We survey vineyards for growers and want our field crews to fly their own six-rotor camera drone.
Each crew works alone from a van and needs plant-health images of whole blocks of vines.

1. We need 25 aircraft a year. Aim for €5,500 each in parts and outside work, without imagers, and at most €3,000 for tooling in all.
2. It carries a downward camera with eight spectral bands. We supply the optics: 22 mm square board imagers with M12 lenses, and round filters 15 mm across and 1 mm thick.
3. Images go on a 1.8-inch drive, 78.5 x 54 x 5 mm, which the crew pulls out by hand.
4. The camera must keep looking straight down while the aircraft rolls or pitches up to 25°. The landing gear must stay outside 25° of the lens axis, wherever the camera points.
5. It hovers for 20 minutes on 22.2 V, drawing no more than 900 W.
6. Take-off mass is at most 9 kg. Each rotor gives 26 N at full power, the structure carries it, and total thrust is at least 1.8 times the weight.
7. In flight it is at most 1.6 m across and 650 mm tall. For the van it must fit a circle of 800 mm, standing up, with no tools and nothing taken off.
8. It lands on mown grass, with 90 mm clear under the camera in any position. It must survive touching down on one side with twice its weight there.
9. It works in dry weather, sun and dust, from 0 to 40 °C.
10. A person beside it must be able to stop the motors, and to cut all power by hand.

## Design

**What the brief asks of the structure**

I plan on 7.0 kg, or 68.7 N. Three cases size the frame:
- Full thrust: 26 N on each arm. It lifts the aircraft at 6 x 26 x cos 6° / 68.7 = 2.3 g.
- One-sided landing: 2 x 68.7 = 137 N on one skid.
- Camera tilt: 30° each way, which leaves 5° beyond the need.

**Lift and folding**

1. *Propellers of 508 mm.* Six of them sweep 1.22 m². Ideal hover power is 68.7^1.5 / √(2 x 1.2 x 1.22) = 333 W, or about 810 W at an assumed overall efficiency of 41%. Propellers of 457 mm have 81% of the area. They would take the whole 900 W at 7.0 kg, and about 1,080 W at the 7.9 kg that the parts could weigh.

2. *Rotors on a 1,060 mm circle.* The arms rise 6°, which brings the propeller centres to 526 mm from the middle and from each other. The discs clear each other by about 19 mm.

3. *Arms fold down at the hub's rim.* Folding sideways by 90° about a hinge 140 mm out leaves the arm's tip at √(140² + 437²) = 459 mm, or 918 mm across. Folding down by 70° brings everything within about 725 mm, and the tips stay some 25 mm off the ground. The blades fold back along the arms first.

4. *Thrust closes the hinge.* The moment is 26 N x 393 mm = 10.2 N m. A pad on the milled 6061 socket presses on the fork's bridge, at most 19 mm from the pivot, so with about 540 N or more. A conical plunger wedges the arm there on the ground and releases by hand. The 25 x 23 mm carbon tube sees 26 x 339 / 435 mm³ = 20 MPa at the sleeve's mouth.

5. *Direct-drive motors.* Peak torque is 0.62 N m at 26 N. Hover needs 11.5 N a rotor, so about 0.27 N m against 0.35 rated. At 340 rpm/V the peak takes 22 A of the motor's 25 A. Its two ball bearings carry the rotor. The motor's screws clamp the mount's 3 mm nylon deck to a 2 mm aluminium plate, and four 2.7 mm spacers limit the squeeze.

**Hub**

6. *Two 3 mm phenolic plates, 36 mm apart.* Carbon plate would be lighter. Phenolic serves the cost aim, and I accept its mass if the aircraft can still be kept to 7.5 kg. Sixteen posts and six arm forks join the plates.

7. *A doubler over each leg.* A one-sided landing bends the lower plate by 7.1 N m at the retract's screws. The strip between the windows has 43 mm of net width there, so the laminate alone would see 7,100 / 65 mm³ = 110 MPa, about its strength. A 2 mm 7075 doubler ties the retract to two posts and an arm fork.

**Legs out of the picture**

8. *Retracting legs.* With fixed legs and the camera rolled 30°, the skid lies about 16° off the outer lens's axis. Raised by 77°, the legs are level and well above the lenses.

9. *A screw, not a servo, moves each leg.* The landing turns the leg with 137 N x 84.4 mm = 11.6 N m, far beyond a 1.2 N m servo. A lead screw of M4 x 0.7 locks itself.
   - The nut's pins stand 14 mm from the pivot and take 820 N. Of this, 645 N runs along the screw into two jammed nuts on the bracket's wall, past the gearbox.
   - The leg weighs up to 0.55 N m on its pivot and pulls the nut with at most 43 N, partway up. At 25% efficiency that takes 0.019 N m of the gear motor's 0.2 N m at stall.
   - The nut travels 17.5 mm, or 25 turns: 7 s at 220 rpm.

**Keeping eight lenses level**

10. *Roll outside, pitch inside.*
   - Roll: with the camera and yoke (0.65 kg) 20 mm off balance, gravity asks 0.13 N m and a quick start about 0.12. The servo is rated 0.35. Two 688 bearings carry the overhung yoke, so the servo only turns it.
   - Pitch: 0.5 kg at 20 mm asks 0.10 N m, and starting 0.05, just the mini servo's rated 0.15. Its peak is 0.5, but the rating leaves no margin, so the camera's real balance must be worked out. A 623 bearing carries the other side.

11. *One milled lens plate.* It holds all imagers and filters on one 3 mm aluminium sheet, so their axes agree. The case behind it is printed nylon.

12. *Soft mount.* Four silicone balls isolate the camera bracket. A slack bolt through each catches the camera if a ball lets go.

13. *Packs and camera hang on one frame.* Two 12 mm rails at 155 mm centres carry two cross tubes, the battery tray and the camera. At 2.3 g this 3.3 kg load bends a rail with 19 N x 39 mm, or 8 MPa.

**Power, cables and stopping**

14. *Two packs of 10 Ah in parallel* hold 444 Wh. Twenty minutes at 900 W uses 300 Wh. Hover draws about 40 A, and each pack has an 80 A fuse. Those fuses alone could let a shorted loom burn, so each arm has its own 30 A blade fuse beside its socket on the power board, clear of the motor's 25 A.

15. *Looms inside the arms.* One sleeved loom per arm passes under the hinge pivot, where folding slackens it. The camera harness hangs in a free loop from a hub post.

16. *Stopping.* The radio's motor cut stops the motors from beside the aircraft. The flight controller is still to be set to stop them as well when it loses the radio on the ground, so that nobody has to reach in among the blades. A button on the canopy's tail also cuts them, but it lies inside the ring of propellers, out of safe reach while they turn. Pulling both pack plugs isolates everything.

**Making 25 a year**

- Phenolic plates and trays: routed flat. Phenolic rails and cross tubes, 7075 skids and mast: sawn to length.
- Doublers, blade plates, motor backing plates, controller plates and crown plate: laser-cut aluminium, all flat.
- Posts, bushes, retract nuts, thrust collars, mast foot and dish: turned.
- Forks, cheeks, brackets, trunnions, tees and hangers: milled mainly as profiles from one side. Arm sockets and leg collars are turned first.
- Motor mounts, power box, rail clamps, yoke and camera case: PA12 printed from powder, without moulds. Bearing seats and the pitch pin's hole are then sized on a mill.
- Saddle plate, damper plate, bracket sides and servo blocks: PETG filament.
- Canopy: 1.5 mm ASA formed over one raised tool, so every facet needs draft.
- Power and regulator boards: FR4 circuit boards. Pads: laser-cut foam.
- Bought: motors, controllers, propeller blades, drilled carbon tubes, servos, gear motors, packs, avionics and optics.

**Assembly and service**

1. Fit posts, doublers, hangers and power board to the lower plate.
2. Build each arm with its motor and loom, screw it down and plug it in.
3. Fit the power box, fuses, lock plungers, retracts and legs.
4. Close the hub with the upper plate, then add avionics and canopy. The leads have slack, so the canopy lifts 70 mm while plugged in.
5. Build the camera, yoke and bracket, and hang them under the battery tray.
6. Lift this frame under the hub and slide in the rails.
7. Strap in the packs. Fit the propellers last.

In the field, packs come out after two straps and a plug each. The drive is pinched out of the camera's side. The power board lifts out through a hatch under the avionics tray.

**Check against the brief**

The model that follows doesn't yet have the lighter parts that point 5 asks for, the stronger leg joint of point 8, the filter of point 9, the cut-off of point 10, or the voltmeter and leg switches named after them. All of these hold up its release.

1. Cost: not costed. Phenolic plates, printed nylon, bought tubes and a single forming tool serve the aim. Quotes must settle both parts and tooling before release.
2. Eight bands with the given optics: met, with 22 mm imagers on centres at least 25 mm apart and 15.1 mm filter seats.
3. Drive removed by hand: met, as a 22 mm notch bares 17 mm of its end.
4. Tilt: met, 30° each way on both axes. The harness has only about 12 mm to spare at the far corner, an estimate to be tested. Gear out of view: met with the legs raised, level and some 200 mm above the lenses.
5. 20 minutes at 900 W: missed if the parts weigh 7.9 kg (point 6), and to be tested in any case. Hover would take 810 x (7.9 / 7.0)^1.5 = 970 W. It needs a take-off mass of at most 7.5 kg, for 900 W. That leaves no power to spare and asks for 0.4 kg off the parts as drawn; weighed parts must first show where it can come off. The 41% must also cover the electronics, and air at 40 °C asks 3% more, so the 7.5 kg has to be worked out again.
6. Mass: 7.0 kg estimated, to be weighed. The parts as drawn could bring it to 7.9 kg, still under the 9 kg allowed. Hover would then take about 970 W, miss the power limit and use 73% of the packs in 20 minutes. Thrust is 2.3 times the weight, or 2.0 at 7.9 kg, against 1.8 asked. The 26 N and the nylon mounts that carry it are to be tested.
7. Size: met, at 1,558 of 1,600 mm across, 580 of 650 mm tall and about 725 of 800 mm folded.
8. Ground clearance: met, 100 mm against 90 with both camera axes at their ends. One-sided landing: to be tested once the joint below the leg pivot is strengthened. The figures above hold for a load at the skid's middle. At its tip, 137 N x 241 mm puts 33 N m on the M5 joint below the leg pivot, the weak spot. Over half the foot's 14 mm width that pulls the screw with 4.7 kN, about all the preload it can hold, so the joint needs a wider foot or more screws.
9. Climate: to be tested. Nothing is sealed and the camera's fan draws in outside air, so rain is excluded and dust needs cleaning. The fan's inlet needs a filter, which the model lacks.
10. Stop: met by radio only, since the button can't be reached safely with the propellers turning. Isolation by hand: met once they have stopped. The flight controller's stop on a lost radio is to be tested. Should both fail, no hand can safely cut the power: a cut-off within reach from outside the propellers must be added.

Fire risk, held only by the crew's care:
- The packs have no diodes and must fly as a matched pair. A full pack would charge a flat one far too fast, and behind diodes it would have to give the whole 6 x 22 = 132 A through its 80 A fuse. So a voltmeter must go with each aircraft, and isn't among the parts yet. The crew must measure both packs before plugging in and fly them only within 0.3 V of each other, which drives about 10 A through some 30 mΩ, a normal charge. The risk stays open until a circuit keeps unequal packs apart or the buyer agrees to this routine.

Still open: the retracts stop on motor current, without limit switches, so a jammed leg passes for a lowered one. Switches at both ends must be added.

design.py (build123d, millimetres) builds the pieces and their assembly, and ends with product, the parts list, where each made piece names the folder of its shop programs. Its other words: bodies: what moves as one, the first standing still; joins: how the copies of a body hold; joints: a tree, each at 0 in the pose drawn; stops: copies that meet at the end of a range; loops: pins that close a linkage; couples: gears, screws, belts and cables; cables: drawn only; order: each copy with the way it comes from, and how far; show: about six seconds of the product at work; yearly: how many are made in a year; spec: the ratings, loads, sizes and flows of such a product; drives: what moves each axis; tools: tool points with their payload; balances: it walks, flies, swims or balances. Part 1 of 5:

FILE: design.py
"""Vineyard survey hexacopter: six folding arms, retracting legs and an eight-band camera on a two-axis mount. The nose is +Y."""

import math
from collections import namedtuple

from build123d import *


def sin(angle):
    return math.sin(math.radians(angle))


def cos(angle):
    return math.cos(math.radians(angle))


def polar(radius, angle):
    return (radius * cos(angle), radius * sin(angle))


def corners(x, y):
    return [(x, y), (-x, y), (-x, -y), (x, -y)]


PX, NX, PY, NY, PZ, NZ = (1, 0, 0), (-1, 0, 0), (0, 1, 0), (0, -1, 0), (0, 0, 1), (0, 0, -1)
SIDES = (1, -1)
BASE = (Align.CENTER, Align.CENTER, Align.MIN)
TOP = (Align.CENTER, Align.CENTER, Align.MAX)

# ---------------------------------------------------------------- Threads, holes and stock
PITCH = {1.6: 0.35, 2: 0.4, 2.5: 0.45, 3: 0.5, 4: 0.7, 5: 0.8, 6: 1, 8: 1.25}
CLEAR = {1.6: 1.8, 2: 2.4, 2.2: 2.5, 2.5: 2.9, 3: 3.4, 4: 4.5, 5: 5.5, 6: 6.6}
PILOT = {2.2: 1.7, 2.9: 2.3}  # tapping screws in nylon and PETG
INSERT_D, INSERT_L = 4, 4  # M3 heat-set insert
TAP_DEPTH = 7  # blind M3 threads
CHAMFER = 0.3
PRINTED_PRESS, METAL_PRESS, RUBBER_STRETCH = 0.03, 0.03, 0.3  # on diameter
M3_WASHER, M4_WASHER = (3.2, 7, 0.5), (4.3, 9, 0.8)
WAVE_T, WAVE_GAP = 0.5, 0.6  # a wave washer drawn flat, and the gap in which it presses
SPRING_PIN_D = 2
PLUG_GRIP = 0.02
# kind: "clear", "ream", "tap" (through) or "blind" (tapped, with the tap drill going on)
Bore = namedtuple("Bore", "at along d depth kind pitch", defaults=("clear", None))
TUBE_D, TUBE_WALL = 25, 1  # arms and legs: 25 x 23 carbon tube
SLEEVE_D, SLEEVE_BORE, SLIT = 30, 25.1, 2
PIN_HOLE = 3.1  # close fit for M3; the tubes take the usual clearance
CLINCH_HOLE = 4.2  # M3 broaching nut

# ---------------------------------------------------------------- Landing gear
SKID_D, SKID_WALL, SKID_L, SKID_PLAY = 12, 1, 474, 0.2
SKID_CAP_D, SKID_CAP_L, SKID_CAP_END, SKID_CAP_RING = 25, 36, 4, (4.5, 7.5, 1)
LEG_X, LEG_SPLAY, LEG_SWING = 120, 13, 77
LEG_TUBE_L = 340
COLLAR_TOP, TRUNNION_FOOT, COLLAR_FLOOR, COLLAR_BOLT, COLLAR_END = 17, 19, 23, 42, 52  # down the leg from its pivot
COLLAR_SLIT, COLLAR_SLIT_W = 20, 3
COLLAR_LUG, COLLAR_LUG_W, COLLAR_LUG_FILLET, COLLAR_PINCH_X = 24, 11, 3.5, 20
TEE_W, TEE_CORNER, TEE_TOP, TEE_FLOOR, TEE_BOLT, TEE_STEP = 30, 5, 34, 12, 25, 9  # up the leg from the skid
TEE_TAB_W, TEE_TAB_R, TEE_SLIT, TEE_SLIT_W = 18, 10, 17, 1.2
LEG_REACH = COLLAR_FLOOR + LEG_TUBE_L + TEE_FLOOR
LEG_Z = SKID_CAP_D / 2 + LEG_REACH * cos(LEG_SPLAY)
SCREW_Z, LEAD_SCREW_D, LEAD_SCREW_END = 11, 4, 13  # lead screw above the pivot
NUT_X = SCREW_Z * math.tan(math.radians(LEG_SWING / 2))
NUT_D, NUT_W, NUT_PIN_D, NUT_PIN_SPAN, PIN_SLOT = 8, 8, 5, 26, 5.1
TRUNNION_W, TRUNNION_NECK, LEVER_W, LEVER_L, LEVER_GAP, LEVER_ROOT = 14, 16, 16, 17.5, 8.4, 4.5
LEVER_ANGLE = LEG_SPLAY + LEG_SWING / 2
CHEEK_T, CHEEK_GAP, CHEEK_TOP = 6, 14.4, 19
CHEEK_OUTLINE = [(-52, CHEEK_TOP, 1), (-52, -4, 3), (-12, -4, 5), (0, -10, 8), (15, 3, 5), (15, 16, 3), (-2, 16, 3), (-5, CHEEK_TOP, 1)]
CHEEK_WINDOW = (-31.5, 10, 18, 8)  # centre, length, height
CHEEK_SCREWS, CHEEK_BOLTS = (-46, -17), (-45, -25)
BUSH_D, BUSH_PLAY, BUSH_BORE, BUSH_FLANGE, BUSH_FLANGE_T, BUSH_L = 6, 0.05, 4.1, 10, 1, 6.3
BRACKET_FACE, BRACKET_WALL, BRACKET_END, BRACKET_FOOT, BRACKET_TOP = -26, 7.5, -50, 3.5, 17
GEAR_MOTOR, GEAR_MOTOR_HOLES, GEAR_SCREW_SINK = (26, 12, 10), 9, 2  # N20 face
THRUST_WASHER_T, THRUST_NUT_T = 0.8, 2  # they take the landing load off the gear motor
THRUST_COLLAR_D, THRUST_COLLAR_L, THRUST_ROOM_D, THRUST_ROOM_L, THRUST_PLAY = 6, 3, 6.4, 4.5, 0.1  # takes the raised leg's pull off it
DOUBLER_SIZE, DOUBLER_X = (80, 45, 2), -27  # spreads the leg's load to two hub posts and an arm fork

# ---------------------------------------------------------------- Hub
PLATE_T, HUB_GAP, HUB_FLATS = 3, 36, 300
LOWER_Z = LEG_Z + CHEEK_TOP + DOUBLER_SIZE[2]
FLOOR_Z = LOWER_Z + PLATE_T
UPPER_Z = FLOOR_Z + HUB_GAP
DECK_Z = UPPER_Z + PLATE_T
HINGE_Z = FLOOR_Z + HUB_GAP / 2
ARMS = range(6)
ARM_STEP, LEG_ARMS = 60, (0, 3)
NOTCH_R, NOTCH_W, LOBE_R, LOBE_W, PLATE_CORNER = 133, 32, 160, 38, 3
POST_D, POST_R, POST_ANGLE = 6, 136, 18
OUTER_POSTS = [polar(POST_R, k * ARM_STEP + s * POST_ANGLE) for k in ARMS for s in SIDES]
INNER_POSTS = corners(60, 18)
HUB_POSTS = OUTER_POSTS + INNER_POSTS
HATCH_FLATS, AVIONICS_FLATS, DRIVER_HOLE = 104, 136, 6.5  # the power board lifts out through the hatch
AVIONICS_Z = DECK_Z + PLATE_T
EAR_X, EAR_Y, EAR_W, SMA_D, SMA_HOLE, SMA_THREAD, SMA_NUT_T = 160, 38, 18, 6.35, 6.5, 11.4, 2  # SMA bulkhead jack, 1/4-36
SIDE_WINDOW, SIDE_WINDOW_AT, BOX_WINDOW, BOX_WINDOW_Y = (40, 26), (94, 38), (80, 26), -97
LOWER_WINDOWS = [*[(x, y, *SIDE_WINDOW) for x, y in corners(*SIDE_WINDOW_AT)], (0, 100, 80, 44), (0, BOX_WINDOW_Y, *BOX_WINDOW)]
UPPER_WINDOW_R, UPPER_WINDOW, WINDOW_CORNER = 102, (44, 46), 8
STRIP_T, STRIP_LIP = 0.8, 1.8  # edge strip where leads pass

# ---------------------------------------------------------------- Arm hinge
HINGE_R, DIHEDRAL, FOLD = 140, 6, 70
FORK_L, FORK_W, FORK_GAP, FORK_BRIDGE, FORK_CHAMFER, FORK_CORNER = 38, 34, 22.2, 13.5, 11, 2
FORK_SCREW_X, FORK_SCREW_Y = 13, 14
PIVOT_D, PIVOT_SHOULDER, PIVOT_THREAD = 5, 35, 8  # shoulder screw, M4
LOCK_X, LOCK_THREAD, LOCK_PITCH, LOCK_PIN, LOCK_STROKE = 12.5, 8, 0.75, 5, 5  # index plunger
# The pin's cone bears on the top of its bush, which sits a little low, and wedges the arm against the bridge; its spring takes up wear.
LOCK_CONE, LOCK_CONE_L, LOCK_DEPTH, LOCK_TAKE_UP, LOCK_BUSH_D, LOCK_BUSH_DROP = 6, 6, 4, 2, 8, 0.2
HEAD_W, HEAD_R, HEAD_SLOT, HEAD_SLOT_END, HEAD_ROOT, HEAD_FILLET, SOCKET_TAIL = 22, 12.5, 13, 16, 24.5, 3.5, -17
SLEEVE_START, TUBE_START, SLEEVE_BOLT, SLEEVE_END, SLEEVE_SLIT, CABLE_BORE = 22, 26, 46, 54, 22, 12.5
ARM_TUBE_L, MOTOR_S = 325, 393
LOOM_D, LOOM_PLUG, LOOM_PLUG_Z = 6, (9, 12, 5), -5  # sleeved loom; its MR30 plug passes the socket, the tube and the mount
LOOM_BUSH_BORE, LOOM_BUSH_FLANGE, LOOM_BUSH_LIP = 10.5, 16, 1  # split, so that it goes on after the plug has passed

# ---------------------------------------------------------------- Motor mount, measured from the motor's axis
CLAMP_START, CLAMP_END, CLAMP_BACK = -83, -43, -37
CLAMP_W, CLAMP_H, CLAMP_CORNER, CLAMP_GAP = 31, 30, 7, 1
CLAMP_SCREWS = [(x, s * 16) for x in (-78, -49) for s in SIDES]
CLAMP_BOSS_D, CLAMP_BOSS_H = 8, 7
PEG_X, PEG_D, PEG_H, PEG_HOLE = -63, 4, 1.8, 4.3  # keeps the motor upright on its tube
TRAY_OUTLINE = [(CLAMP_BACK, 15.5, 0), (-12, 22, 40), (20, 22, 40), (44, 13, 10)]
TRAY_TOP, TRAY_BOTTOM, TRAY_DECK, TRAY_WALL = 7.5, -6.5, 3, 2
BUMPER_X, BUMPER_H = 36, 3.5
BACKING_D, BACKING_T, DECK_HOLE, LIMITER_D, LIMITER_L = 34, 2, 10, 5, 2.7  # the motor's screws clamp the deck; spacers, shorter than the thinnest deck, limit its squeeze
PHASE_SLOT = (30, 10, 14)  # centre, length, width
ESC_SIZE, ESC_X, ESC_Z = (46, 24, 9), -3, -10.5
ESC_SCREWS = [(x, s * 16.5) for x in (-15, 17) for s in SIDES]
ESC_PLATE_T, ESC_BOSS_D = 1.5, 8
ESC_PLATE_OUTLINE = [(-28, 12, 3), (-17, 20.5, 5), (21, 20.5, 4)]
LAMP_ARMS, LAMP_X, TIE_S = (1, 2, 4, 5), -60, 140
RED_ARMS = (1, 2)

# ---------------------------------------------------------------- Motor, measured up from the mount's deck
MOTOR_D, MOTOR_BOLT_CIRCLE = 57, 25
BASE_D, BASE_T, BASE_NECK_D, BASE_H = 32, 5, 18, 22
SHAFT_D, SHAFT_PLAY, SHAFT_CLIP_D, SHAFT_END, SHAFT_TOP = 4, 0.06, 7, -3, 32.5
STATOR_D, STATOR_BORE, STATOR_Z, STATOR_H, STATOR_TEETH, TOOTH_W = 50, 14, 11, 8, 24, 2.6
RING_Z, RING_H, RING_BORE, MAGNETS, AIR_GAP = 9.5, 13, 54.4, 28, 0.3
BELL_SPIGOT_Z, BELL_Z, BELL_RECESS_D, BELL_RIM_Z, BELL_CONE_Z, BELL_TOP, BELL_BOSS_D = 20.5, 23, 52, 23.8, 26.3, 30.5, 20
BELL_VENTS, BELL_VENT_D, BELL_VENT_CIRCLE = 6, 12, 37

# ---------------------------------------------------------------- Propeller
PROP_D, BLADE_PIN, PROP_SCREWS = 508, 26, 12  # propeller seat: 4 mm pilot, two M3 12 apart
BLADE_PLATE_T, BLADE_PLATE_W, BLADE_ROOT_T, WASHER_T = 2, 15, 5, 0.8
BLADE_BOLT_D, BLADE_SHOULDER, BLADE_THREAD, BLADE_HOLE = 4, 12, 6, 4.1  # shoulder screw, M3: the nut seats on its shoulder, a wave washer sets the friction
BLADE_Z = BELL_TOP + BLADE_PLATE_T + WASHER_T + BLADE_ROOT_T / 2
BLADE_L = PROP_D / 2 - BLADE_PIN
# from the pin: station, chord, thickness, angle
BLADE_ROWS = [(3, 12, 4, 0), (9, 12, 4, 1), (18, 19, 3.8, 12), (31, 35, 3.6, 19), (46, 43, 3.4, 17), (80, 40, 2.8, 12), (144, 30, 2, 8), (192, 20, 1.5, 6.5), (216, 13, 1.1, 6), (BLADE_L, 7, 0.8, 5.5)]
BLADE_ANGLES = (10, 111, 39, 50, 142, 142)
BLADE_LAG, BLADE_LEAD = 126, 142  # a blade folds back until it meets the bell, forward until it meets the upper plate

# ---------------------------------------------------------------- Canopy and mast
CANOPY_H, CANOPY_WALL, CANOPY_SHEET = 63, 1.3, 1.5
CANOPY_POINTS = {
    "crown tail": (29, -55, CANOPY_H), "crown rear": (62, -22, CANOPY_H), "crown front": (62, 30, CANOPY_H), "crown nose": (29, 62, CANOPY_H),
    "scoop": (19, -148, 28), "fin": (56, -144, 54), "rear": (141, -50, 47), "front": (144, 54, 34),
    "nose": (62, 151, 26),
    "scoop rim": (15, -164, 0), "fin rim": (60, -178, 0), "rear rim": (166, -55, 0), "front rim": (162, 64, 0),
    "nose rim": (62, 168, 0),
}
CANOPY_FACETS = [
    ("crown tail", "scoop", "fin"), ("fin", "scoop", "fin rim"), ("scoop", "scoop rim", "fin rim"),
    ("crown tail", "fin", "crown rear"), ("crown rear", "fin", "rear"), ("crown rear", "rear", "crown front"),
    ("crown front", "rear", "front"), ("crown front", "front", "crown nose"), ("crown nose", "front", "nose"),
    ("fin", "fin rim", "rear"), ("fin rim", "rear rim", "rear"), ("rear", "rear rim", "front"),
    ("rear rim", "front rim", "front"), ("front", "front rim", "nose"), ("front rim", "nose rim", "nose"),
]
CANOPY_SPINE = [
    ("crown tail", "crown rear", "crown front", "crown nose"), ("scoop", "crown tail"), ("scoop rim", "scoop"), ("crown nose", "nose"), ("nose", "nose rim"),
    ("scoop rim", "fin rim", "rear rim", "front rim", "nose rim"),
]
CANOPY_POSTS = corners(45, 18)
CANOPY_POST_L = 59
CROWN_PLATE = (100, 52, 2)  # carries the mast
CROWN_PLATE_Z = AVIONICS_Z + CANOPY_POST_L
CANOPY_Z = CROWN_PLATE_Z + CROWN_PLATE[2] + CANOPY_WALL - CANOPY_H
CROWN_Z = CANOPY_Z + CANOPY_H
BUTTON_Y, BUTTON_THREAD, SCOOP_WALL = -125, 7, 1.4
MAST_D, MAST_L = 5, 62
MAST_LEAD, MAST_LEAD_HOLE, MAST_GROMMET_D = (0, -17), 6, 9
FOOT_FLANGE_D, FOOT_FLANGE_T, FOOT_BOSS_D, FOOT_H, FOOT_STUD, FOOT_STUD_L, FOOT_SEAT = 20, 2, 9, 10, 6, 8, 2
DISH_D, DISH_H, DISH_RIM, DISH_NECK_D, DISH_NECK_H, DISH_SEAT = 40, 11, 1.5, 9, 5, 8
PUCK_D, PUCK_H = 43, 7
# Spring pins key the compass to the frame, through crown plate, foot, mast, dish and receiver
FOOT_SPIGOT_D, FOOT_PIN_Y, FOOT_PIN_Z, DISH_PIN_Z, PUCK_PINS, KEY_PIN_L, CROSS_PIN_L = 9, 7.5, 6, 2.5, (12, -8), 6, 8
DISH_Z = CROWN_Z + FOOT_SEAT + MAST_L - DISH_SEAT

# ---------------------------------------------------------------- Rails, tray and packs
PAYLOAD_Y = 8
RAIL_D, RAIL_WALL, RAIL_L, RAIL_X, RAIL_DROP = 12, 1, 180, 77.5, 59
RAIL_Z = LOWER_Z - RAIL_DROP
HANGER_Y, HANGER_T, HANGER_R, HANGER_TOP_W, HANGER_NECK_W, HANGER_SCREW_X = 79, 6, 12, 28, 18, 9
HANGER_PLACES = [(x, PAYLOAD_Y + y) for x, y in corners(RAIL_X, HANGER_Y)]
HANGER_WINDOW = (31, 26, 8)  # centre, length, width
GROMMET_D, GROMMET_FLANGE_D, GROMMET_FLANGE_T = 17, 19.5, 2
CROSS_D, CROSS_WALL, CROSS_L, CROSS_DROP, CROSS_SPAN = 10, 1, 188, 41, 80
CROSS_Z = RAIL_Z - CROSS_DROP
RAIL_CLAMP_T, RAIL_CLAMP_R, RAIL_CLAMP_LUG, PINCH_Z, PINCH_SLIT = 14, 10, 13, 11, 1.2
RAIL_CLAMP_BLOCK, NUT_TRAP = (-11, 16.5, -48, -32), 5.7
RAIL_SPACER_D, RAIL_SPACER_L = 15, HANGER_Y - HANGER_T / 2 - GROMMET_FLANGE_T - (CROSS_SPAN + RAIL_CLAMP_T) / 2
PRINTED_PLAY = 0.4
CROSS_YS = [PAYLOAD_Y + s * CROSS_SPAN / 2 for s in SIDES]
TRAY_Z, TRAY_T, TRAY_SIZE = CROSS_Z + CROSS_D / 2, 1.5, (127, 150)
TRAY_EARS = (132, 20)  # between the rail clamps
PAD_SIZE, PAD_RELIEF = (56, 140, 4), 8
PACK_SIZE, PACK_X, PACK_Y, PACK_EDGE = (62, 156, 52), 32.5, 13, 5
PACK_Z = TRAY_Z + TRAY_T + PAD_SIZE[2]
PACK_END, PACK_END_T, PACK_END_SINK, PACK_LEAD_D = (48, 34, 16), 2, 0.5, 4.5
BALANCE_PLUG, BALANCE_PLUG_Y = (18, 8, 4), -71  # JST XH, seven ways
STRAP_W, STRAP_T, STRAP_Y, STRAP_SLOT = 20, 1.2, 14, (26, 5)

# ---------------------------------------------------------------- Power box and boards
BOX_SIZE, BOX_Y, BOX_WALL = (118, 84, 32), -118, 2
BOX_SCREWS, BOX_LUG_T = corners(53, 36), 4
BOX_RIBS, ROCKER_Z, ROCKER_CUTOUT, LED_X, LED_Z = (-20, 20), -17, (12.9, 19.2), 45, -10
XT90_X, XT90_Y, XT90_BODY, XT90_PINS, XT90_SCREWS = 39, -10, (22, 11.5), 11, 28  # XT90E-M panel socket
BOARD_T = 1.6
REGULATOR_SIZE, REGULATOR_CORNER, REGULATOR_Y, REGULATOR_LIFT, REGULATOR_HOLES = (42, 58), 2, 9, 4, corners(17, 25)
REGULATOR_Z = LOWER_Z - BOX_SIZE[2] + BOX_WALL + REGULATOR_LIFT
POWER_BOARD_FLATS, POWER_BOARD_LIFT = 100, 6
POWER_BOARD_HOLES = [polar(42, a) for a in (30, 150, 210, 330)]
POWER_BOARD_Z = FLOOR_Z + POWER_BOARD_LIFT
BOARD_HOLE, SMALL_BOARD_HOLE = 3.2, 2.7
ARM_SOCKET_R, ARM_SOCKET = 38, (12, 16, 5)  # XT30 (2+2) socket
ARM_FUSE, ARM_FUSE_AT, ARM_FUSE_SIDES = (11, 5, 16), (41.5, 12.5), (1, 1, 1, 1, -1, 1)  # mini blade fuse beside each socket, clear of the pack leads
ARM_PIN_R, ARM_PIN_HOLE, ARM_PINS = 41, 1.9, {"plus": 0.5, "minus": -4.5, "throttle": 4.5, "lamp": 7}
RETURN_X, RETURN_Y = 23, -8
FUSE_X, FUSE_Y, FUSE_BOLTS, FUSE_W, FUSE_TAB_T, LUG_T = 10, -7, 30, 12, 0.8, 1  # MIDI bolt-down fuse
FUSE_TERMINALS = [(s * FUSE_X, FUSE_Y + t * FUSE_BOLTS / 2) for t in SIDES for s in SIDES]  # board side first, then pack side
RETURN_TERMINALS = [(s * RETURN_X, RETURN_Y) for s in SIDES]
TERMINALS = FUSE_TERMINALS + RETURN_TERMINALS
TERMINAL_D, TERMINAL_H, TERMINAL_HOLE, LUG_END, LUG_BARREL_D = 9, 8, 6.5, -16, 6.5
HARNESS_D, HARNESS_POST, HARNESS_OFF = 5, 11, 6.5  # the camera harness is tied beside a hub post
POWER_PLUGS = {"supply": (0, -38), "throttles": (0, 38)}
REGULATOR_PLUGS = {"supply": (0, 22), "controller": (-9, 14), "camera": (9, 14), "deck": (1.5, 6.5), "retracts": (14, 6.5), "roll": (15, -1), "switch": (13, -12), "green": (-8, -24), "red": (8, -24)}
VH_PITCH, VH_HOLE, VH_WAYS = 3.96, 1.7, {"supply": 3, "switch": 2}  # JST VH sockets
CONTROLLER_SIZE, CONTROLLER_PAD, MODULE_SIZE, MODULE_R, TAPE_T = (50, 81, 16), (44, 70, 3), (44, 26, 10), 92, 1

# ---------------------------------------------------------------- Camera mount
MOUNT_T = 3
SADDLE_X, SADDLE_SIZE, SADDLE_SCREW_Y, SADDLE_DROP, SADDLE_GAP = 38, (22, 26), 9, 15, 0.1
SADDLE_Z = CROSS_Z - SADDLE_DROP
SADDLE_SCREWS = [(x, y + s * SADDLE_SCREW_Y) for x, y in corners(SADDLE_X, CROSS_SPAN / 2) for s in SIDES]
DAMPERS, DAMPER_H, DAMPER_D, DAMPER_NECK, DAMPER_FLANGE = corners(45, 20), 14, 17, 8, 12
DAMPER_PLATE_Z = SADDLE_Z - DAMPER_H - MOUNT_T
DAMPER_LIP, DROP_PIN_L, DROP_WASHER, DROP_GAP = 1.5, 32, (3.2, 12, 1), 2.5  # a slack bolt through each ball catches the camera
NECK_SIZE, NECK_BOLT_Y, NECK_BOLT_DROP = (20.4, 24, 14), 6.5, 8
ROLL_DROP, ROLL_POSE, TILT = 89, 3, 30
ROLL_Z = DAMPER_PLATE_Z - ROLL_DROP
# along Y and up from the roll axis, with each corner's radius
SIDE_OUTLINE = [(20, 88.5, 2), (-5, 88.5, 2), (-8, 80, 6), (-61, 72, 30), (-88, 40, 30), (-88, -44, 2), (-55, -44, 4), (-55, 34, 22), (-36, 60, 18), (20, 73, 6)]
SIDE_WINDOWS = [((-72, -24), (-72, -14), 13), ((-72, 2), (-72, 7), 13), ((-72, 34), (-67, 45), 11), ((-56, 57), (-47, 63), 9), ((-33, 68), (-22, 71), 7)]
SERVO_SIZE, SERVO_Y, SERVO_SHAFT, SERVO_TAB_Y, SERVO_HOLES = (20, 37, 40), -88, 10, -61, (10, 48)  # standard servo
SERVO_FACE, SERVO_TAB_T, SPLINE_D, SPLINE_L = SERVO_Y + SERVO_SIZE[1], 2.5, 6, 5  # 25-tooth spline
BLOCK_L, BLOCK_H, BLOCK_BOLT_YS, BLOCK_BOLT_Z, BLOCK_PLAY = 27, 14, (-7, -19), 9.7, 0.3
HORN_D, HORN_T, HORN_CIRCLE, HORN_SHOULDER = 22, 4, 15, (10, 1)
# Two 688 bearings in a block on the servo's tabs carry the yoke; the servo only turns it.
ROLL_BEARING, ROLL_RINGS, ROLL_SPACER_L, ROLL_BOSS_D, ROLL_LIP, ROLL_LIP_D = (8, 16, 5), (10.6, 11), 2, 22, 1.5, 13.5
ROLL_BLOCK_T, ROLL_BLOCK_H, ROLL_SCREW_GRIP = 8, 57, 9
YOKE_W, YOKE_Y, YOKE_WALL, YOKE_TOP, YOKE_BOTTOM, YOKE_ARM_T, YOKE_FRONT = 146, -32, 4, 11, -41, 11, 53
YOKE_RIBS, YOKE_SCREW_ZS, YOKE_LIP = (-57, -49, 59), (3, -33), 2
CAMERA_Y, CAMERA_SIZE, CAMERA_TOP, CAMERA_WALL = 27, (118, 72, 79), 38, 2
CAMERA_BOTTOM = CAMERA_TOP - CAMERA_SIZE[2]
CAMERA_SCREWS, CAMERA_COLUMN_D, CAMERA_COLUMN_L, CAMERA_SOCKET = corners(54.5, 31.5), 7, 10, (50, 21, 9)
CAMERA_SOCKET_L = 17.5  # behind its flange, with the solder cups
CAMERA_PLUG_L, YOKE_NOTCH_W, YOKE_NOTCH_Z = 22, 14, -17  # room for the plug at full pitch
LENS_PLATE, BANDS = (116, 70, 3), [(x * 25, s * 14) for x in (-1.5, -0.5, 0.5, 1.5) for s in SIDES]  # eight bands
FILTER_D, FILTER_T, FILTER_SEAT_D, FILTER_SEAT, APERTURE = 15, 1, 15.1, 1.2, 12
IMAGER_SIZE, IMAGER_SCREW = 22, 8  # M12 x 0.5 lens mount
IMAGER_SCREWS = [(x + s * IMAGER_SCREW, y + s * IMAGER_SCREW) for x, y in BANDS for s in SIDES]
MINI_SERVO, MINI_SHAFT, MINI_TAB, MINI_HOLES, MINI_HORN_D, MINI_HORN_HOLES = (30, 29, 13), 7, 6, (-10.5, 25.5), 13, 8
PIVOT_PIN, PIVOT_BEARING, PIN_BOSS_L = (3, 14), (10, 4), 8  # ISO 2338 in a 623
PIVOT_PLAY, PIVOT_LEAD_IN = 0.02, 0.5  # the 623 is a push fit in the yoke; the pitch servo locates the camera sideways
DRIVE_SIZE, DRIVE_END, DRIVE_PLAY, DRIVE_RAIL, DRIVE_FLOOR = (78.5, 54, 5), 62, 0.3, 2, 2.5  # 1.8 inch drive
DRIVE_MOUTH, DRIVE_RAMP, DRIVE_FLARE = 50, (5, 1.5), 1  # lead-in at the rails' ends
FINGER_X, FINGER_W, FINGER_H = 45, 22, 15  # a finger above and a thumb below pinch the drive's end
DRIVE_Z = CAMERA_TOP - DRIVE_PLAY - DRIVE_SIZE[2]
COMPUTER_SIZE, COMPUTER_X, COMPUTER_Z, COMPUTER_HOLES = (66, 56, 1.6), -5, 25, corners(29, 24.5)
SINK_SIZE, SINK_FINS = (34, 20, 14), 9
FAN_SIZE, FAN_T, FAN_HOLES, FAN_Z = 30, 6, 24, 8  # 30 mm fan: in at the front, through the computer's fins, out at the back
FAN_SCREWS = [(COMPUTER_X + s * FAN_HOLES / 2, FAN_Z + s * FAN_HOLES / 2) for s in SIDES]
INLET_SLOTS, OUTLET_SLOTS, OUTLET_Z, OUTLET_H, VENT_W = [(-10, 16), (-5, 24), (0, 27), (5, 24), (10, 16)], range(-30, 31, 6), -4, 20, 3


# ================================================================ Sketches and features
def outline(points, plane=Plane.XY):
    """A closed outline through (u, v) or (u, v, corner radius)."""
    with BuildSketch(plane) as sketch:
        Polygon(*[p[:2] for p in points], align=None)
        for u, v, radius in (p for p in points if len(p) > 2 and p[2]):
            fillet(sketch.vertices().sort_by_distance((u, v, 0))[0], radius)
    face = sketch.sketch.face()
    return face if face.normal_at().dot(plane.z_dir) > 0 else -face


def section(points):
    """Half of a turned piece about Z, through (radius, z)."""
    return outline(points, Plane.XZ)


def both_sides(points):
    return [*points, *[(u, -v, *r) for u, v, *r in reversed(points)]]


def drill(bores):
    for b in bores:
        with Locations(Plane(origin=b.at, z_dir=b.along)):
            Cylinder(b.d / 2, b.depth, align=BASE, mode=Mode.SUBTRACT)
            if b.kind == "blind":
                Cylinder((b.d - PITCH[b.d]) / 2, b.depth + 3 * PITCH[b.d], align=BASE, mode=Mode.SUBTRACT)


def block(x0, x1, y0, y1, z0, z1, mode=Mode.ADD):
    with Locations(((x0 + x1) / 2, (y0 + y1) / 2, (z0 + z1) / 2)):
        Box(abs(x1 - x0), abs(y1 - y0), abs(z1 - z0), mode=mode)


def boss(at, along, d, length):
    with Locations(Plane(origin=at, z_dir=along)):
        Cylinder(d / 2, length, align=BASE)


def seat(at, way=PZ):
    """The place of a screw, nut or bush whose own Z points that way."""
    return Location(Plane(origin=at, z_dir=way))


def turned_y(x, z, angle):
    """A point of the XZ plane turned from +X toward +Z."""
    return (x * cos(angle) - z * sin(angle), x * sin(angle) + z * cos(angle))


# ================================================================ Hub
RETRACT_SCREWS = [p for x in CHEEK_SCREWS for p in corners(LEG_X + x, (CHEEK_GAP + CHEEK_T) / 2)]
LOWER_HOLES = [
    *HUB_POSTS, *POWER_BOARD_HOLES, *RETRACT_SCREWS,
    *[turned_y(HINGE_R - FORK_SCREW_X, s * FORK_SCREW_Y, k * ARM_STEP) for k in ARMS for s in SIDES],
    *[(x + s * HANGER_SCREW_X, y) for x, y in HANGER_PLACES for s in SIDES],
]
UPPER_HOLES = [*HUB_POSTS, *[turned_y(HINGE_R + x, y, k * ARM_STEP) for k in ARMS for x, y in corners(FORK_SCREW_X, FORK_SCREW_Y)]]


def make_lower_plate():
    with BuildPart() as plate:
        with BuildSketch() as plan:
            RegularPolygon(HUB_FLATS / 2, 12, major_radius=False, rotation=15)
            with Locations((0, BOX_Y)):
                Rectangle(BOX_SIZE[0] + 2 * PLATE_CORNER, BOX_SIZE[1])
            with Locations((0, EAR_Y)):
                Rectangle(2 * EAR_X + EAR_W, EAR_W)
            with PolarLocations(NOTCH_R, len(ARMS)):
                Rectangle(HUB_FLATS / 4, NOTCH_W, align=(Align.MIN, Align.CENTER), mode=Mode.SUBTRACT)
            fillet(plan.vertices(), PLATE_CORNER)
            for x, y, length, width in LOWER_WINDOWS:
                with Locations((x, y)):
                    RectangleRounded(length, width, WINDOW_CORNER, mode=Mode.SUBTRACT)
            with Locations(*LOWER_HOLES):
                Circle(CLEAR[3] / 2, mode=Mode.SUBTRACT)
            with Locations(*[(x, BOX_Y + y) for x, y in BOX_SCREWS]):
                Circle(CLINCH_HOLE / 2, mode=Mode.SUBTRACT)
            with Locations((EAR_X, EAR_Y), (-EAR_X, EAR_Y)):
                Circle(SMA_HOLE / 2, mode=Mode.SUBTRACT)
        extrude(amount=PLATE_T)
    return plate.part


def make_upper_plate():
    with BuildPart() as plate:
        with BuildSketch() as plan:
            RegularPolygon(HUB_FLATS / 2, 12, major_radius=False, rotation=15)
            with PolarLocations(LOBE_R, len(ARMS)):
                Rectangle(FORK_L, LOBE_W, align=(Align.MAX, Align.CENTER))
            fillet(plan.vertices(), PLATE_CORNER)
            with PolarLocations(UPPER_WINDOW_R, len(ARMS), start_angle=ARM_STEP / 2):
                RectangleRounded(*UPPER_WINDOW, WINDOW_CORNER, mode=Mode.SUBTRACT)
            with Locations(*UPPER_HOLES):
                Circle(CLEAR[3] / 2, mode=Mode.SUBTRACT)
            with Locations(*RETRACT_SCREWS):
                Circle(DRIVER_HOLE / 2, mode=Mode.SUBTRACT)
            add(dodecagon(HATCH_FLATS), mode=Mode.SUBTRACT)
        extrude(amount=PLATE_T)
    return plate.part


def make_leg_doubler():
    with BuildPart() as doubler:
        with BuildSketch():
            RectangleRounded(*DOUBLER_SIZE[:2], PLATE_CORNER)
            with Locations(*[(x - LEG_X - DOUBLER_X, y) for x, y in LOWER_HOLES if abs(x - LEG_X - DOUBLER_X) < DOUBLER_SIZE[0] / 2 and abs(y) < DOUBLER_SIZE[1] / 2]):
                Circle(CLEAR[3] / 2, mode=Mode.SUBTRACT)
        extrude(amount=DOUBLER_SIZE[2])
    return doubler.part


def dodecagon(flats):
    return outline([(*polar(flats / 2 / cos(15), 15 + 30 * i), PLATE_CORNER) for i in range(12)])


def make_avionics_tray():
    with BuildPart() as tray:
        with BuildSketch():
            add(dodecagon(AVIONICS_FLATS))
            with Locations(*INNER_POSTS, *CANOPY_POSTS):
                Circle(CLEAR[3] / 2, mode=Mode.SUBTRACT)
        extrude(amount=PLATE_T)
    return tray.part


def make_post(length):
    with BuildPart() as post:
        Cylinder(POST_D / 2, length, align=BASE)
        chamfer(post.edges().filter_by(GeomType.CIRCLE), CHAMFER)
        drill([Bore((0, 0, 0), PZ, 3, TAP_DEPTH, "blind"), Bore((0, 0, length), NZ, 3, TAP_DEPTH + 1, "blind")])
    return post.part


def make_hub_post():
    return make_post(HUB_GAP)


def make_canopy_post():
    return make_post(CANOPY_POST_L)


# ================================================================ Arm
FORK_OUTLINE = [
    (-FORK_L / 2, -HUB_GAP / 2, FORK_CORNER), (FORK_L / 2 - FORK_CHAMFER, -HUB_GAP / 2, FORK_CORNER), (FORK_L / 2, FORK_CHAMFER - HUB_GAP / 2, FORK_CORNER),
    (FORK_L / 2, HUB_GAP / 2, FORK_CORNER), (-FORK_L / 2, HUB_GAP / 2, FORK_CORNER),
]
FORK_PIVOT = Bore((0, -FORK_W / 2, 0), PY, PIVOT_D, FORK_W, "ream")
FORK_LOCK = Bore((LOCK_X, -FORK_W / 2, 0), PY, LOCK_THREAD, (FORK_W - FORK_GAP) / 2, "tap", LOCK_PITCH)
FORK_TOP_HOLES = [Bore((x, y, HUB_GAP / 2), NZ, 3, TAP_DEPTH, "blind") for x, y in corners(FORK_SCREW_X, FORK_SCREW_Y)]
FORK_FOOT_HOLES = [Bore((-FORK_SCREW_X, s * FORK_SCREW_Y, -HUB_GAP / 2), PZ, 3, TAP_DEPTH, "blind") for s in SIDES]


def make_arm_fork():
    with BuildPart() as fork:
        extrude(outline(FORK_OUTLINE, Plane.XZ), amount=FORK_W / 2, both=True)
        block(-FORK_L, FORK_L, -FORK_GAP / 2, FORK_GAP / 2, -HUB_GAP, FORK_BRIDGE, Mode.SUBTRACT)
        drill([FORK_PIVOT, FORK_LOCK, *FORK_TOP_HOLES, *FORK_FOOT_HOLES])
    return fork.part


# The head's top pad meets the fork's bridge when the arm is spread, its tail when the arm is folded.
HEAD_OUTLINE = [
    (SLEEVE_END, SLEEVE_D), (HEAD_ROOT, SLEEVE_D), (HEAD_ROOT, (FORK_BRIDGE - HEAD_ROOT * sin(DIHEDRAL)) / cos(DIHEDRAL), HEAD_FILLET),
    ((FORK_BRIDGE - HEAD_R * cos(DIHEDRAL)) / sin(DIHEDRAL), HEAD_R),
    (-7, HEAD_R, 10), turned_y(-4, FORK_BRIDGE, FOLD - DIHEDRAL), (*turned_y(-10, FORK_BRIDGE, FOLD - DIHEDRAL), 1), (-9, -HEAD_R, 6),
    (HEAD_ROOT, -HEAD_R, HEAD_FILLET), (HEAD_ROOT, -SLEEVE_D), (SLEEVE_END, -SLEEVE_D),
]
LOCK_AT, LUG_W = turned_y(LOCK_X, -LOCK_BUSH_DROP, -DIHEDRAL), (HEAD_W - HEAD_SLOT) / 2
SOCKET_PIVOT = Bore((0, -HEAD_W / 2, 0), PY, PIVOT_D, HEAD_W, "ream")
SOCKET_LOCK = Bore((LOCK_AT[0], -HEAD_W / 2, LOCK_AT[1]), PY, LOCK_BUSH_D - METAL_PRESS, HEAD_W / 2, "ream")
SOCKET_BOLT = Bore((SLEEVE_BOLT, 0, SLEEVE_D / 2), NZ, PIN_HOLE, SLEEVE_D)
SOCKET_SECTION = [
    (0, SOCKET_TAIL), (SLEEVE_D / 2, SOCKET_TAIL), (SLEEVE_D / 2, SLEEVE_END - 0.5), (SLEEVE_D / 2 - 0.5, SLEEVE_END),
    (SLEEVE_BORE / 2 + 0.5, SLEEVE_END), (SLEEVE_BORE / 2, SLEEVE_END - 0.5), (SLEEVE_BORE / 2, TUBE_START), (CABLE_BORE / 2, TUBE_START), (CABLE_BORE / 2, 0), (0, 0),
]


def make_arm_socket():
    with BuildPart() as socket:
        revolve(outline([(x, r) for r, x in SOCKET_SECTION]), Axis.X)
        extrude(outline(HEAD_OUTLINE, Plane.XZ), amount=SLEEVE_D, both=True, mode=Mode.INTERSECT)
        for s in SIDES:
            block(SOCKET_TAIL, SLEEVE_START, s * HEAD_W / 2, s * SLEEVE_D, -SLEEVE_D, SLEEVE_D, Mode.SUBTRACT)
        block(SOCKET_TAIL, HEAD_SLOT_END, -HEAD_SLOT / 2, HEAD_SLOT / 2, -SLEEVE_D, SLEEVE_D, Mode.SUBTRACT)
        with BuildSketch(Plane.XZ):
            with Locations((SLEEVE_END, 0)):
                SlotOverall(2 * SLEEVE_SLIT, SLIT)
        extrude(amount=SLEEVE_D, mode=Mode.SUBTRACT)
        drill([SOCKET_PIVOT, SOCKET_LOCK, SOCKET_BOLT])
    return socket.part


def make_tube(d, wall, length, bores=()):
    with BuildPart() as tube:
        with BuildSketch():
            Circle(d / 2)
            Circle(d / 2 - wall, mode=Mode.SUBTRACT)
        extrude(amount=length)
        drill(bores)
    return tube.part


ARM_TUBE_HOLES = [Bore((TUBE_D / 2, 0, SLEEVE_BOLT - TUBE_START), NX, CLEAR[3], TUBE_D), Bore((TUBE_D / 2, 0, MOTOR_S + PEG_X - TUBE_START), NX, PEG_HOLE, TUBE_D / 4)]


def make_arm_tube():
    return make_tube(TUBE_D, TUBE_WALL, ARM_TUBE_L, ARM_TUBE_HOLES)


TUBE_END = TUBE_START + ARM_TUBE_L - MOTOR_S
MOTOR_SCREWS = [polar(MOTOR_BOLT_CIRCLE / 2, 45 + 90 * i) for i in range(4)]


def clamp_section(x, width=CLAMP_W, bottom=-CLAMP_H / 2, top=CLAMP_H / 2, corner=CLAMP_CORNER):
    w = width / 2
    return outline([(w, top - corner), (w - corner, top), (corner - w, top), (-w, top - corner), (-w, bottom + corner), (corner - w, bottom), (w - corner, bottom), (w, bottom + corner)], Plane.YZ.offset(x))


def make_motor_mount():
    with BuildPart() as mount:
        plan = outline(both_sides(TRAY_OUTLINE), Plane.XY.offset(TRAY_BOTTOM))
        extrude(plan, amount=TRAY_TOP + BUMPER_H - TRAY_BOTTOM)
        fillet(mount.edges().group_by(Axis.Z)[-1].filter_by_position(Axis.X, 0, 50), 3)
        extrude(outline([(CLAMP_BACK, TRAY_TOP), (BUMPER_X - BUMPER_H, TRAY_TOP), (BUMPER_X + BUMPER_H, TRAY_TOP + 2 * BUMPER_H), (CLAMP_BACK, TRAY_TOP + 2 * BUMPER_H)], Plane.XZ), amount=CLAMP_W, both=True, mode=Mode.SUBTRACT)
        extrude(clamp_section(CLAMP_START), amount=CLAMP_BACK - CLAMP_START)
        loft([clamp_section(CLAMP_BACK), clamp_section(CLAMP_BACK + 8, CLAMP_W - 2, TRAY_BOTTOM + 0.5, TRAY_TOP - 0.5, 3)], ruled=True)
        for x, y in CLAMP_SCREWS:
            boss((x, y, 0), NZ, CLAMP_BOSS_D, CLAMP_BOSS_H + 2)
        block(CLAMP_START - 1, TUBE_END, -CLAMP_W, CLAMP_W, -CLAMP_GAP / 2, CLAMP_H, Mode.SUBTRACT)
        room = [(CLAMP_BACK + 4, 12.5, 2), *[(x - TRAY_WALL * (x > 30), y - TRAY_WALL, r - TRAY_WALL) for x, y, r in TRAY_OUTLINE[1:]]]
        extrude(outline(both_sides(room), Plane.XY.offset(-CLAMP_H)), amount=CLAMP_H + TRAY_TOP - TRAY_DECK, mode=Mode.SUBTRACT)
        for x, y in ESC_SCREWS:
            boss((x, y, ESC_Z), PZ, ESC_BOSS_D, TRAY_TOP - 1 - ESC_Z)
        with BuildSketch(Plane.XY.offset(TRAY_TOP - TRAY_DECK)):
            Circle(DECK_HOLE / 2)
            with Locations(*MOTOR_SCREWS):
                Circle(LIMITER_D / 2 + 0.1)
            with Locations((PHASE_SLOT[0], 0)):
                RectangleRounded(*PHASE_SLOT[1:], 2)
        extrude(amount=CLAMP_H, mode=Mode.SUBTRACT)
        drill([
            Bore((CLAMP_START, 0, 0), PX, TUBE_D, TUBE_END - CLAMP_START), Bore((TUBE_END, 0, -3), PX, 14, 14),
            *[Bore((x, y, 0), NZ, INSERT_D, 7) for x, y in CLAMP_SCREWS], *[Bore((x, y, ESC_Z), PZ, PILOT[2.2], 8) for x, y in ESC_SCREWS],
        ])
        boss((PEG_X, 0, -TUBE_D / 2 - 1), PZ, PEG_D, PEG_H + 1)
    return mount.part


def make_mount_cap():
    with BuildPart() as cap:
        extrude(clamp_section(CLAMP_START), amount=CLAMP_END - CLAMP_START)
        for x, y in CLAMP_SCREWS:
            boss((x, y, 0), PZ, CLAMP_BOSS_D, CLAMP_BOSS_H)
        split(bisect_by=Plane.XY.offset(CLAMP_GAP / 2))
        drill([
            Bore((CLAMP_START, 0, 0), PX, TUBE_D, CLAMP_END - CLAMP_START),
            *[Bore((x, y, 0), PZ, CLEAR[3], CLAMP_BOSS_H) for x, y in CLAMP_SCREWS], *[Bore((x, y, CLAMP_BOSS_H), PZ, M3_WASHER[1] + PRINTED_PLAY, CLAMP_H) for x, y in CLAMP_SCREWS],
        ])
    return cap.part


def make_backing_plate():
    with BuildPart() as plate:
        with BuildSketch():
            Circle(BACKING_D / 2)
            Circle(DECK_HOLE / 2, mode=Mode.SUBTRACT)
            with Locations(*MOTOR_SCREWS):
                Circle(CLEAR[3] / 2, mode=Mode.SUBTRACT)
        extrude(amount=BACKING_T)
    return plate.part


def make_controller_plate():
    with BuildPart() as plate:
        with BuildSketch():
            add(outline(both_sides(ESC_PLATE_OUTLINE)))
            with Locations(*ESC_SCREWS):
                Circle(CLEAR[2.2] / 2, mode=Mode.SUBTRACT)
        extrude(amount=ESC_PLATE_T)
    return plate.part


# ================================================================ Motor and propeller
# The motor is bought finished and balanced; its two ball bearings stay undrawn
BASE_OUTSIDE = [(BASE_D / 2 - CHAMFER, 0), (BASE_D / 2, CHAMFER), (BASE_D / 2, BASE_T - 0.5), (BASE_D / 2 - 0.5, BASE_T), (BASE_NECK_D / 2, BASE_T), (BASE_NECK_D / 2, STATOR_Z),
                (STATOR_BORE / 2, STATOR_Z), (STATOR_BORE / 2, BASE_H - 0.5), (STATOR_BORE / 2 - 0.5, BASE_H)]
BASE_HOLES = [Bore((x, y, 0), PZ, 3, BASE_T, "tap") for x, y in MOTOR_SCREWS]


def make_motor_base():
    bore = (SHAFT_D + SHAFT_PLAY) / 2
    with BuildPart() as base:
        revolve(section([*BASE_OUTSIDE, (bore, BASE_H), (bore, 0)]), Axis.Z)
        drill(BASE_HOLES)
    return base.part


BELL_TOP_SIDE = [(BELL_BOSS_D / 2 - CHAMFER, BELL_TOP), (BELL_BOSS_D / 2, BELL_TOP - CHAMFER), (BELL_BOSS_D / 2, BELL_CONE_Z), (MOTOR_D / 2, BELL_RIM_Z)]
BELL_SPIGOT = [(RING_BORE / 2 - CHAMFER, BELL_SPIGOT_Z), (RING_BORE / 2, BELL_SPIGOT_Z + CHAMFER), (RING_BORE / 2, RING_Z + RING_H), (MOTOR_D / 2, RING_Z + RING_H)]
BELL_VENT_HOLES = [Bore((*polar(BELL_VENT_CIRCLE / 2, 30 + 360 * i / BELL_VENTS), BELL_Z), PZ, BELL_VENT_D, BELL_CONE_Z - BELL_Z) for i in range(BELL_VENTS)]
BELL_PROP_HOLES = [Bore((s * PROP_SCREWS / 2, 0, BELL_Z), PZ, 3, BELL_TOP - BELL_Z, "tap") for s in SIDES]


def make_motor_bell():
    with BuildPart() as bell:
        inside = [(BELL_RECESS_D / 2, BELL_SPIGOT_Z), (BELL_RECESS_D / 2, BELL_Z), (SHAFT_D / 2, BELL_Z), (SHAFT_D / 2, BELL_TOP)]
        revolve(section([*BELL_TOP_SIDE, *reversed(BELL_SPIGOT), *inside]), Axis.Z)
        drill([*BELL_VENT_HOLES, *BELL_PROP_HOLES])
    return bell.part


def make_motor_shaft():
    with BuildPart() as shaft:
        with Locations((0, 0, SHAFT_END)):
            Cylinder(SHAFT_D / 2, SHAFT_TOP - SHAFT_END, align=BASE)
        chamfer(shaft.edges().filter_by(GeomType.CIRCLE), CHAMFER)
        boss((0, 0, -SHAFT_PLAY), NZ, SHAFT_CLIP_D, 1.5)
        boss((0, 0, BELL_Z), NZ, SHAFT_CLIP_D, BELL_Z - BASE_H - SHAFT_PLAY)
    return shaft.part


def make_blade_plate():
    with BuildPart() as plate:
        with BuildSketch():
            SlotCenterToCenter(2 * BLADE_PIN, BLADE_PLATE_W)
            Circle((SHAFT_D + 0.1) / 2, mode=Mode.SUBTRACT)
            with GridLocations(PROP_SCREWS, 0, 2, 1):
                Circle(CLEAR[3] / 2, mode=Mode.SUBTRACT)
            with GridLocations(2 * BLADE_PIN, 0, 2, 1):
                Circle(BLADE_HOLE / 2, mode=Mode.SUBTRACT)
        extrude(amount=BLADE_PLATE_T)
    return plate.part


def aerofoil(x, chord, thick, angle, hand):
    """A cambered section; hand 1 leads with +Y and lifts when it turns counter-clockwise."""
    camber = 0.04 * chord * min(1, (x - BLADE_ROWS[0][0]) / 30)
    stations = [(1, 0.12), (0.7, 0.6), (0.35, 1), (0.1, 0.72)]
    rim = [(c, side * t) for side, run in ((1, stations), (0, [(0, 0)]), (-1, stations[::-1])) for c, t in run]
    points = [turned_y((0.38 - c) * chord, t * thick / 2 + camber * (4 * c * (1 - c) - 0.6), angle) for c, t in rim]
    with BuildSketch(Plane.YZ.offset(x)) as sketch:
        with BuildLine():
            skin = Spline(*[(hand * y, z) for y, z in points])
            Line(skin @ 1, skin @ 0)
        make_face()
    return sketch.sketch.face()


def make_blade(hand):
    with BuildPart() as blade:
        loft([aerofoil(*row, hand) for row in BLADE_ROWS])
        Cylinder(BLADE_PLATE_W / 2, BLADE_ROOT_T)
        Cylinder(BLADE_HOLE / 2, BLADE_ROOT_T, mode=Mode.SUBTRACT)
    return blade.part


def stator_teeth():
    with BuildSketch(Plane.XY.offset(STATOR_Z)) as teeth:
        with PolarLocations(STATOR_BORE, STATOR_TEETH):
            Rectangle(STATOR_D / 2 - STATOR_BORE - 0.5, TOOTH_W, align=(Align.MIN, Align.CENTER))
    return teeth.sketch


def make_stator_stack():
    with BuildPart() as stack:
        with BuildSketch(Plane.XY.offset(STATOR_Z)):
            Circle(STATOR_D / 2)
            Circle(STATOR_D / 2 - 1.2, mode=Mode.SUBTRACT)
            with PolarLocations(STATOR_D / 2, STATOR_TEETH, start_angle=180 / STATOR_TEETH):
                Rectangle(4, 1.5, mode=Mode.SUBTRACT)
            Circle(STATOR_BORE + 0.5)
            Circle(STATOR_BORE / 2, mode=Mode.SUBTRACT)
        extrude(amount=STATOR_H)
        extrude(stator_teeth(), amount=STATOR_H)
    return stack.part


def make_stator_winding():
    with BuildPart() as winding:
        inner, outer = STATOR_BORE + 0.6, STATOR_D / 2 - 1.4
        with BuildSketch(Plane.XY.offset(STATOR_Z - 3.5)):
            Circle(outer)
            Circle(inner, mode=Mode.SUBTRACT)
            with PolarLocations(outer, STATOR_TEETH, start_angle=180 / STATOR_TEETH):
                Rectangle(12, 0.8, mode=Mode.SUBTRACT)
        extrude(amount=STATOR_H + 5.5)
        extrude(stator_teeth(), amount=STATOR_H, mode=Mode.SUBTRACT)
    return winding.part

def make_magnet_ring():
    with BuildPart() as ring:
        with BuildSketch(Plane.XY.offset(STATOR_Z - 0.5)):
            Circle(MOTOR_D / 2 - 0.5)
            Circle(STATOR_D / 2 + AIR_GAP, mode=Mode.SUBTRACT)
            with PolarLocations(STATOR_D / 2, MAGNETS):
                Rectangle(5, 1, mode=Mode.SUBTRACT)
        extrude(amount=STATOR_H + 1)
        revolve(section([(RING_BORE / 2, RING_Z), (MOTOR_D / 2, RING_Z), (MOTOR_D / 2, RING_Z + RING_H), (RING_BORE / 2, RING_Z + RING_H)]), Axis.Z)
    return ring.part


# ================================================================ Landing gear
CHEEK_TOP_HOLES = [Bore((x, 0, CHEEK_TOP), NZ, 3, TAP_DEPTH, "blind") for x in CHEEK_SCREWS]
CHEEK_PIVOT = Bore((0, -CHEEK_T / 2, 0), PY, BUSH_D, CHEEK_T, "ream")
CHEEK_BOLT_HOLES = [Bore((x, -CHEEK_T / 2, 0), PY, PIN_HOLE, CHEEK_T) for x in CHEEK_BOLTS]


def make_retract_cheek():
    with BuildPart() as cheek:
        extrude(outline(CHEEK_OUTLINE, Plane.XZ), amount=CHEEK_T / 2, both=True)
        with BuildSketch(Plane.XZ):
            with Locations((0, SCREW_Z)):
                SlotCenterToCenter(2 * NUT_X, PIN_SLOT)
            with Locations(CHEEK_WINDOW[:2]):
                SlotOverall(*CHEEK_WINDOW[2:])
        extrude(amount=CHEEK_T, both=True, mode=Mode.SUBTRACT)
        drill([CHEEK_PIVOT, *CHEEK_BOLT_HOLES, *CHEEK_TOP_HOLES])
    return cheek.part


BRACKET_FRONT = BRACKET_FACE + BRACKET_WALL
BRACKET_OUTLINE = [(BRACKET_END, -BRACKET_FOOT, 1), (BRACKET_FRONT, -BRACKET_FOOT, 1), (BRACKET_FRONT, BRACKET_TOP), (BRACKET_FACE, BRACKET_TOP), (BRACKET_FACE, BRACKET_FOOT, 2.2), (BRACKET_END, BRACKET_FOOT, 1)]
BRACKET_BOLT_HOLES = [Bore((x, -CHEEK_GAP / 2, 0), PY, PIN_HOLE, CHEEK_GAP) for x in CHEEK_BOLTS]
BRACKET_PILOT = Bore((BRACKET_FRONT, 0, SCREW_Z), NX, 4.2, BRACKET_WALL)
BRACKET_MOTOR_HOLES = [Bore((BRACKET_FRONT, s * GEAR_MOTOR_HOLES / 2, SCREW_Z), NX, CLEAR[1.6], BRACKET_WALL) for s in SIDES]
BRACKET_SINKS = [b._replace(d=3.2, depth=GEAR_SCREW_SINK) for b in BRACKET_MOTOR_HOLES]
BRACKET_ROOM = Bore((BRACKET_FACE, 0, SCREW_Z), PX, THRUST_ROOM_D, THRUST_ROOM_L)


def make_retract_bracket():
    with BuildPart() as bracket:
        extrude(outline(BRACKET_OUTLINE, Plane.XZ), amount=CHEEK_GAP / 2, both=True)
        drill([*BRACKET_BOLT_HOLES, BRACKET_PILOT, BRACKET_ROOM, *BRACKET_MOTOR_HOLES, *BRACKET_SINKS])
    return bracket.part


def make_thrust_collar():
    with BuildPart() as collar:
        Cylinder(THRUST_COLLAR_D / 2, THRUST_COLLAR_L, align=BASE)
        drill([Bore((0, 0, 0), PZ, LEAD_SCREW_D, THRUST_COLLAR_L, "tap")])
    return collar.part


# The trunnion stands with its lever along Z; its foot points down the leg.
LEVER_BEND = (TRUNNION_NECK / 2 - LEVER_W / 2 * cos(LEVER_ANGLE)) / sin(LEVER_ANGLE)
TRUNNION_OUTLINE = [
    (-LEVER_W / 2, LEVER_L, 3), (-LEVER_W / 2, -LEVER_BEND, 8), turned_y(-TRUNNION_NECK / 2, -TRUNNION_FOOT, LEVER_ANGLE),
    turned_y(TRUNNION_NECK / 2, -TRUNNION_FOOT, LEVER_ANGLE), (LEVER_W / 2, LEVER_BEND, 5), (LEVER_W / 2, LEVER_L, 3),
]
TRUNNION_PIVOT = Bore((0, -TRUNNION_W / 2, 0), PY, BUSH_BORE, TRUNNION_W)
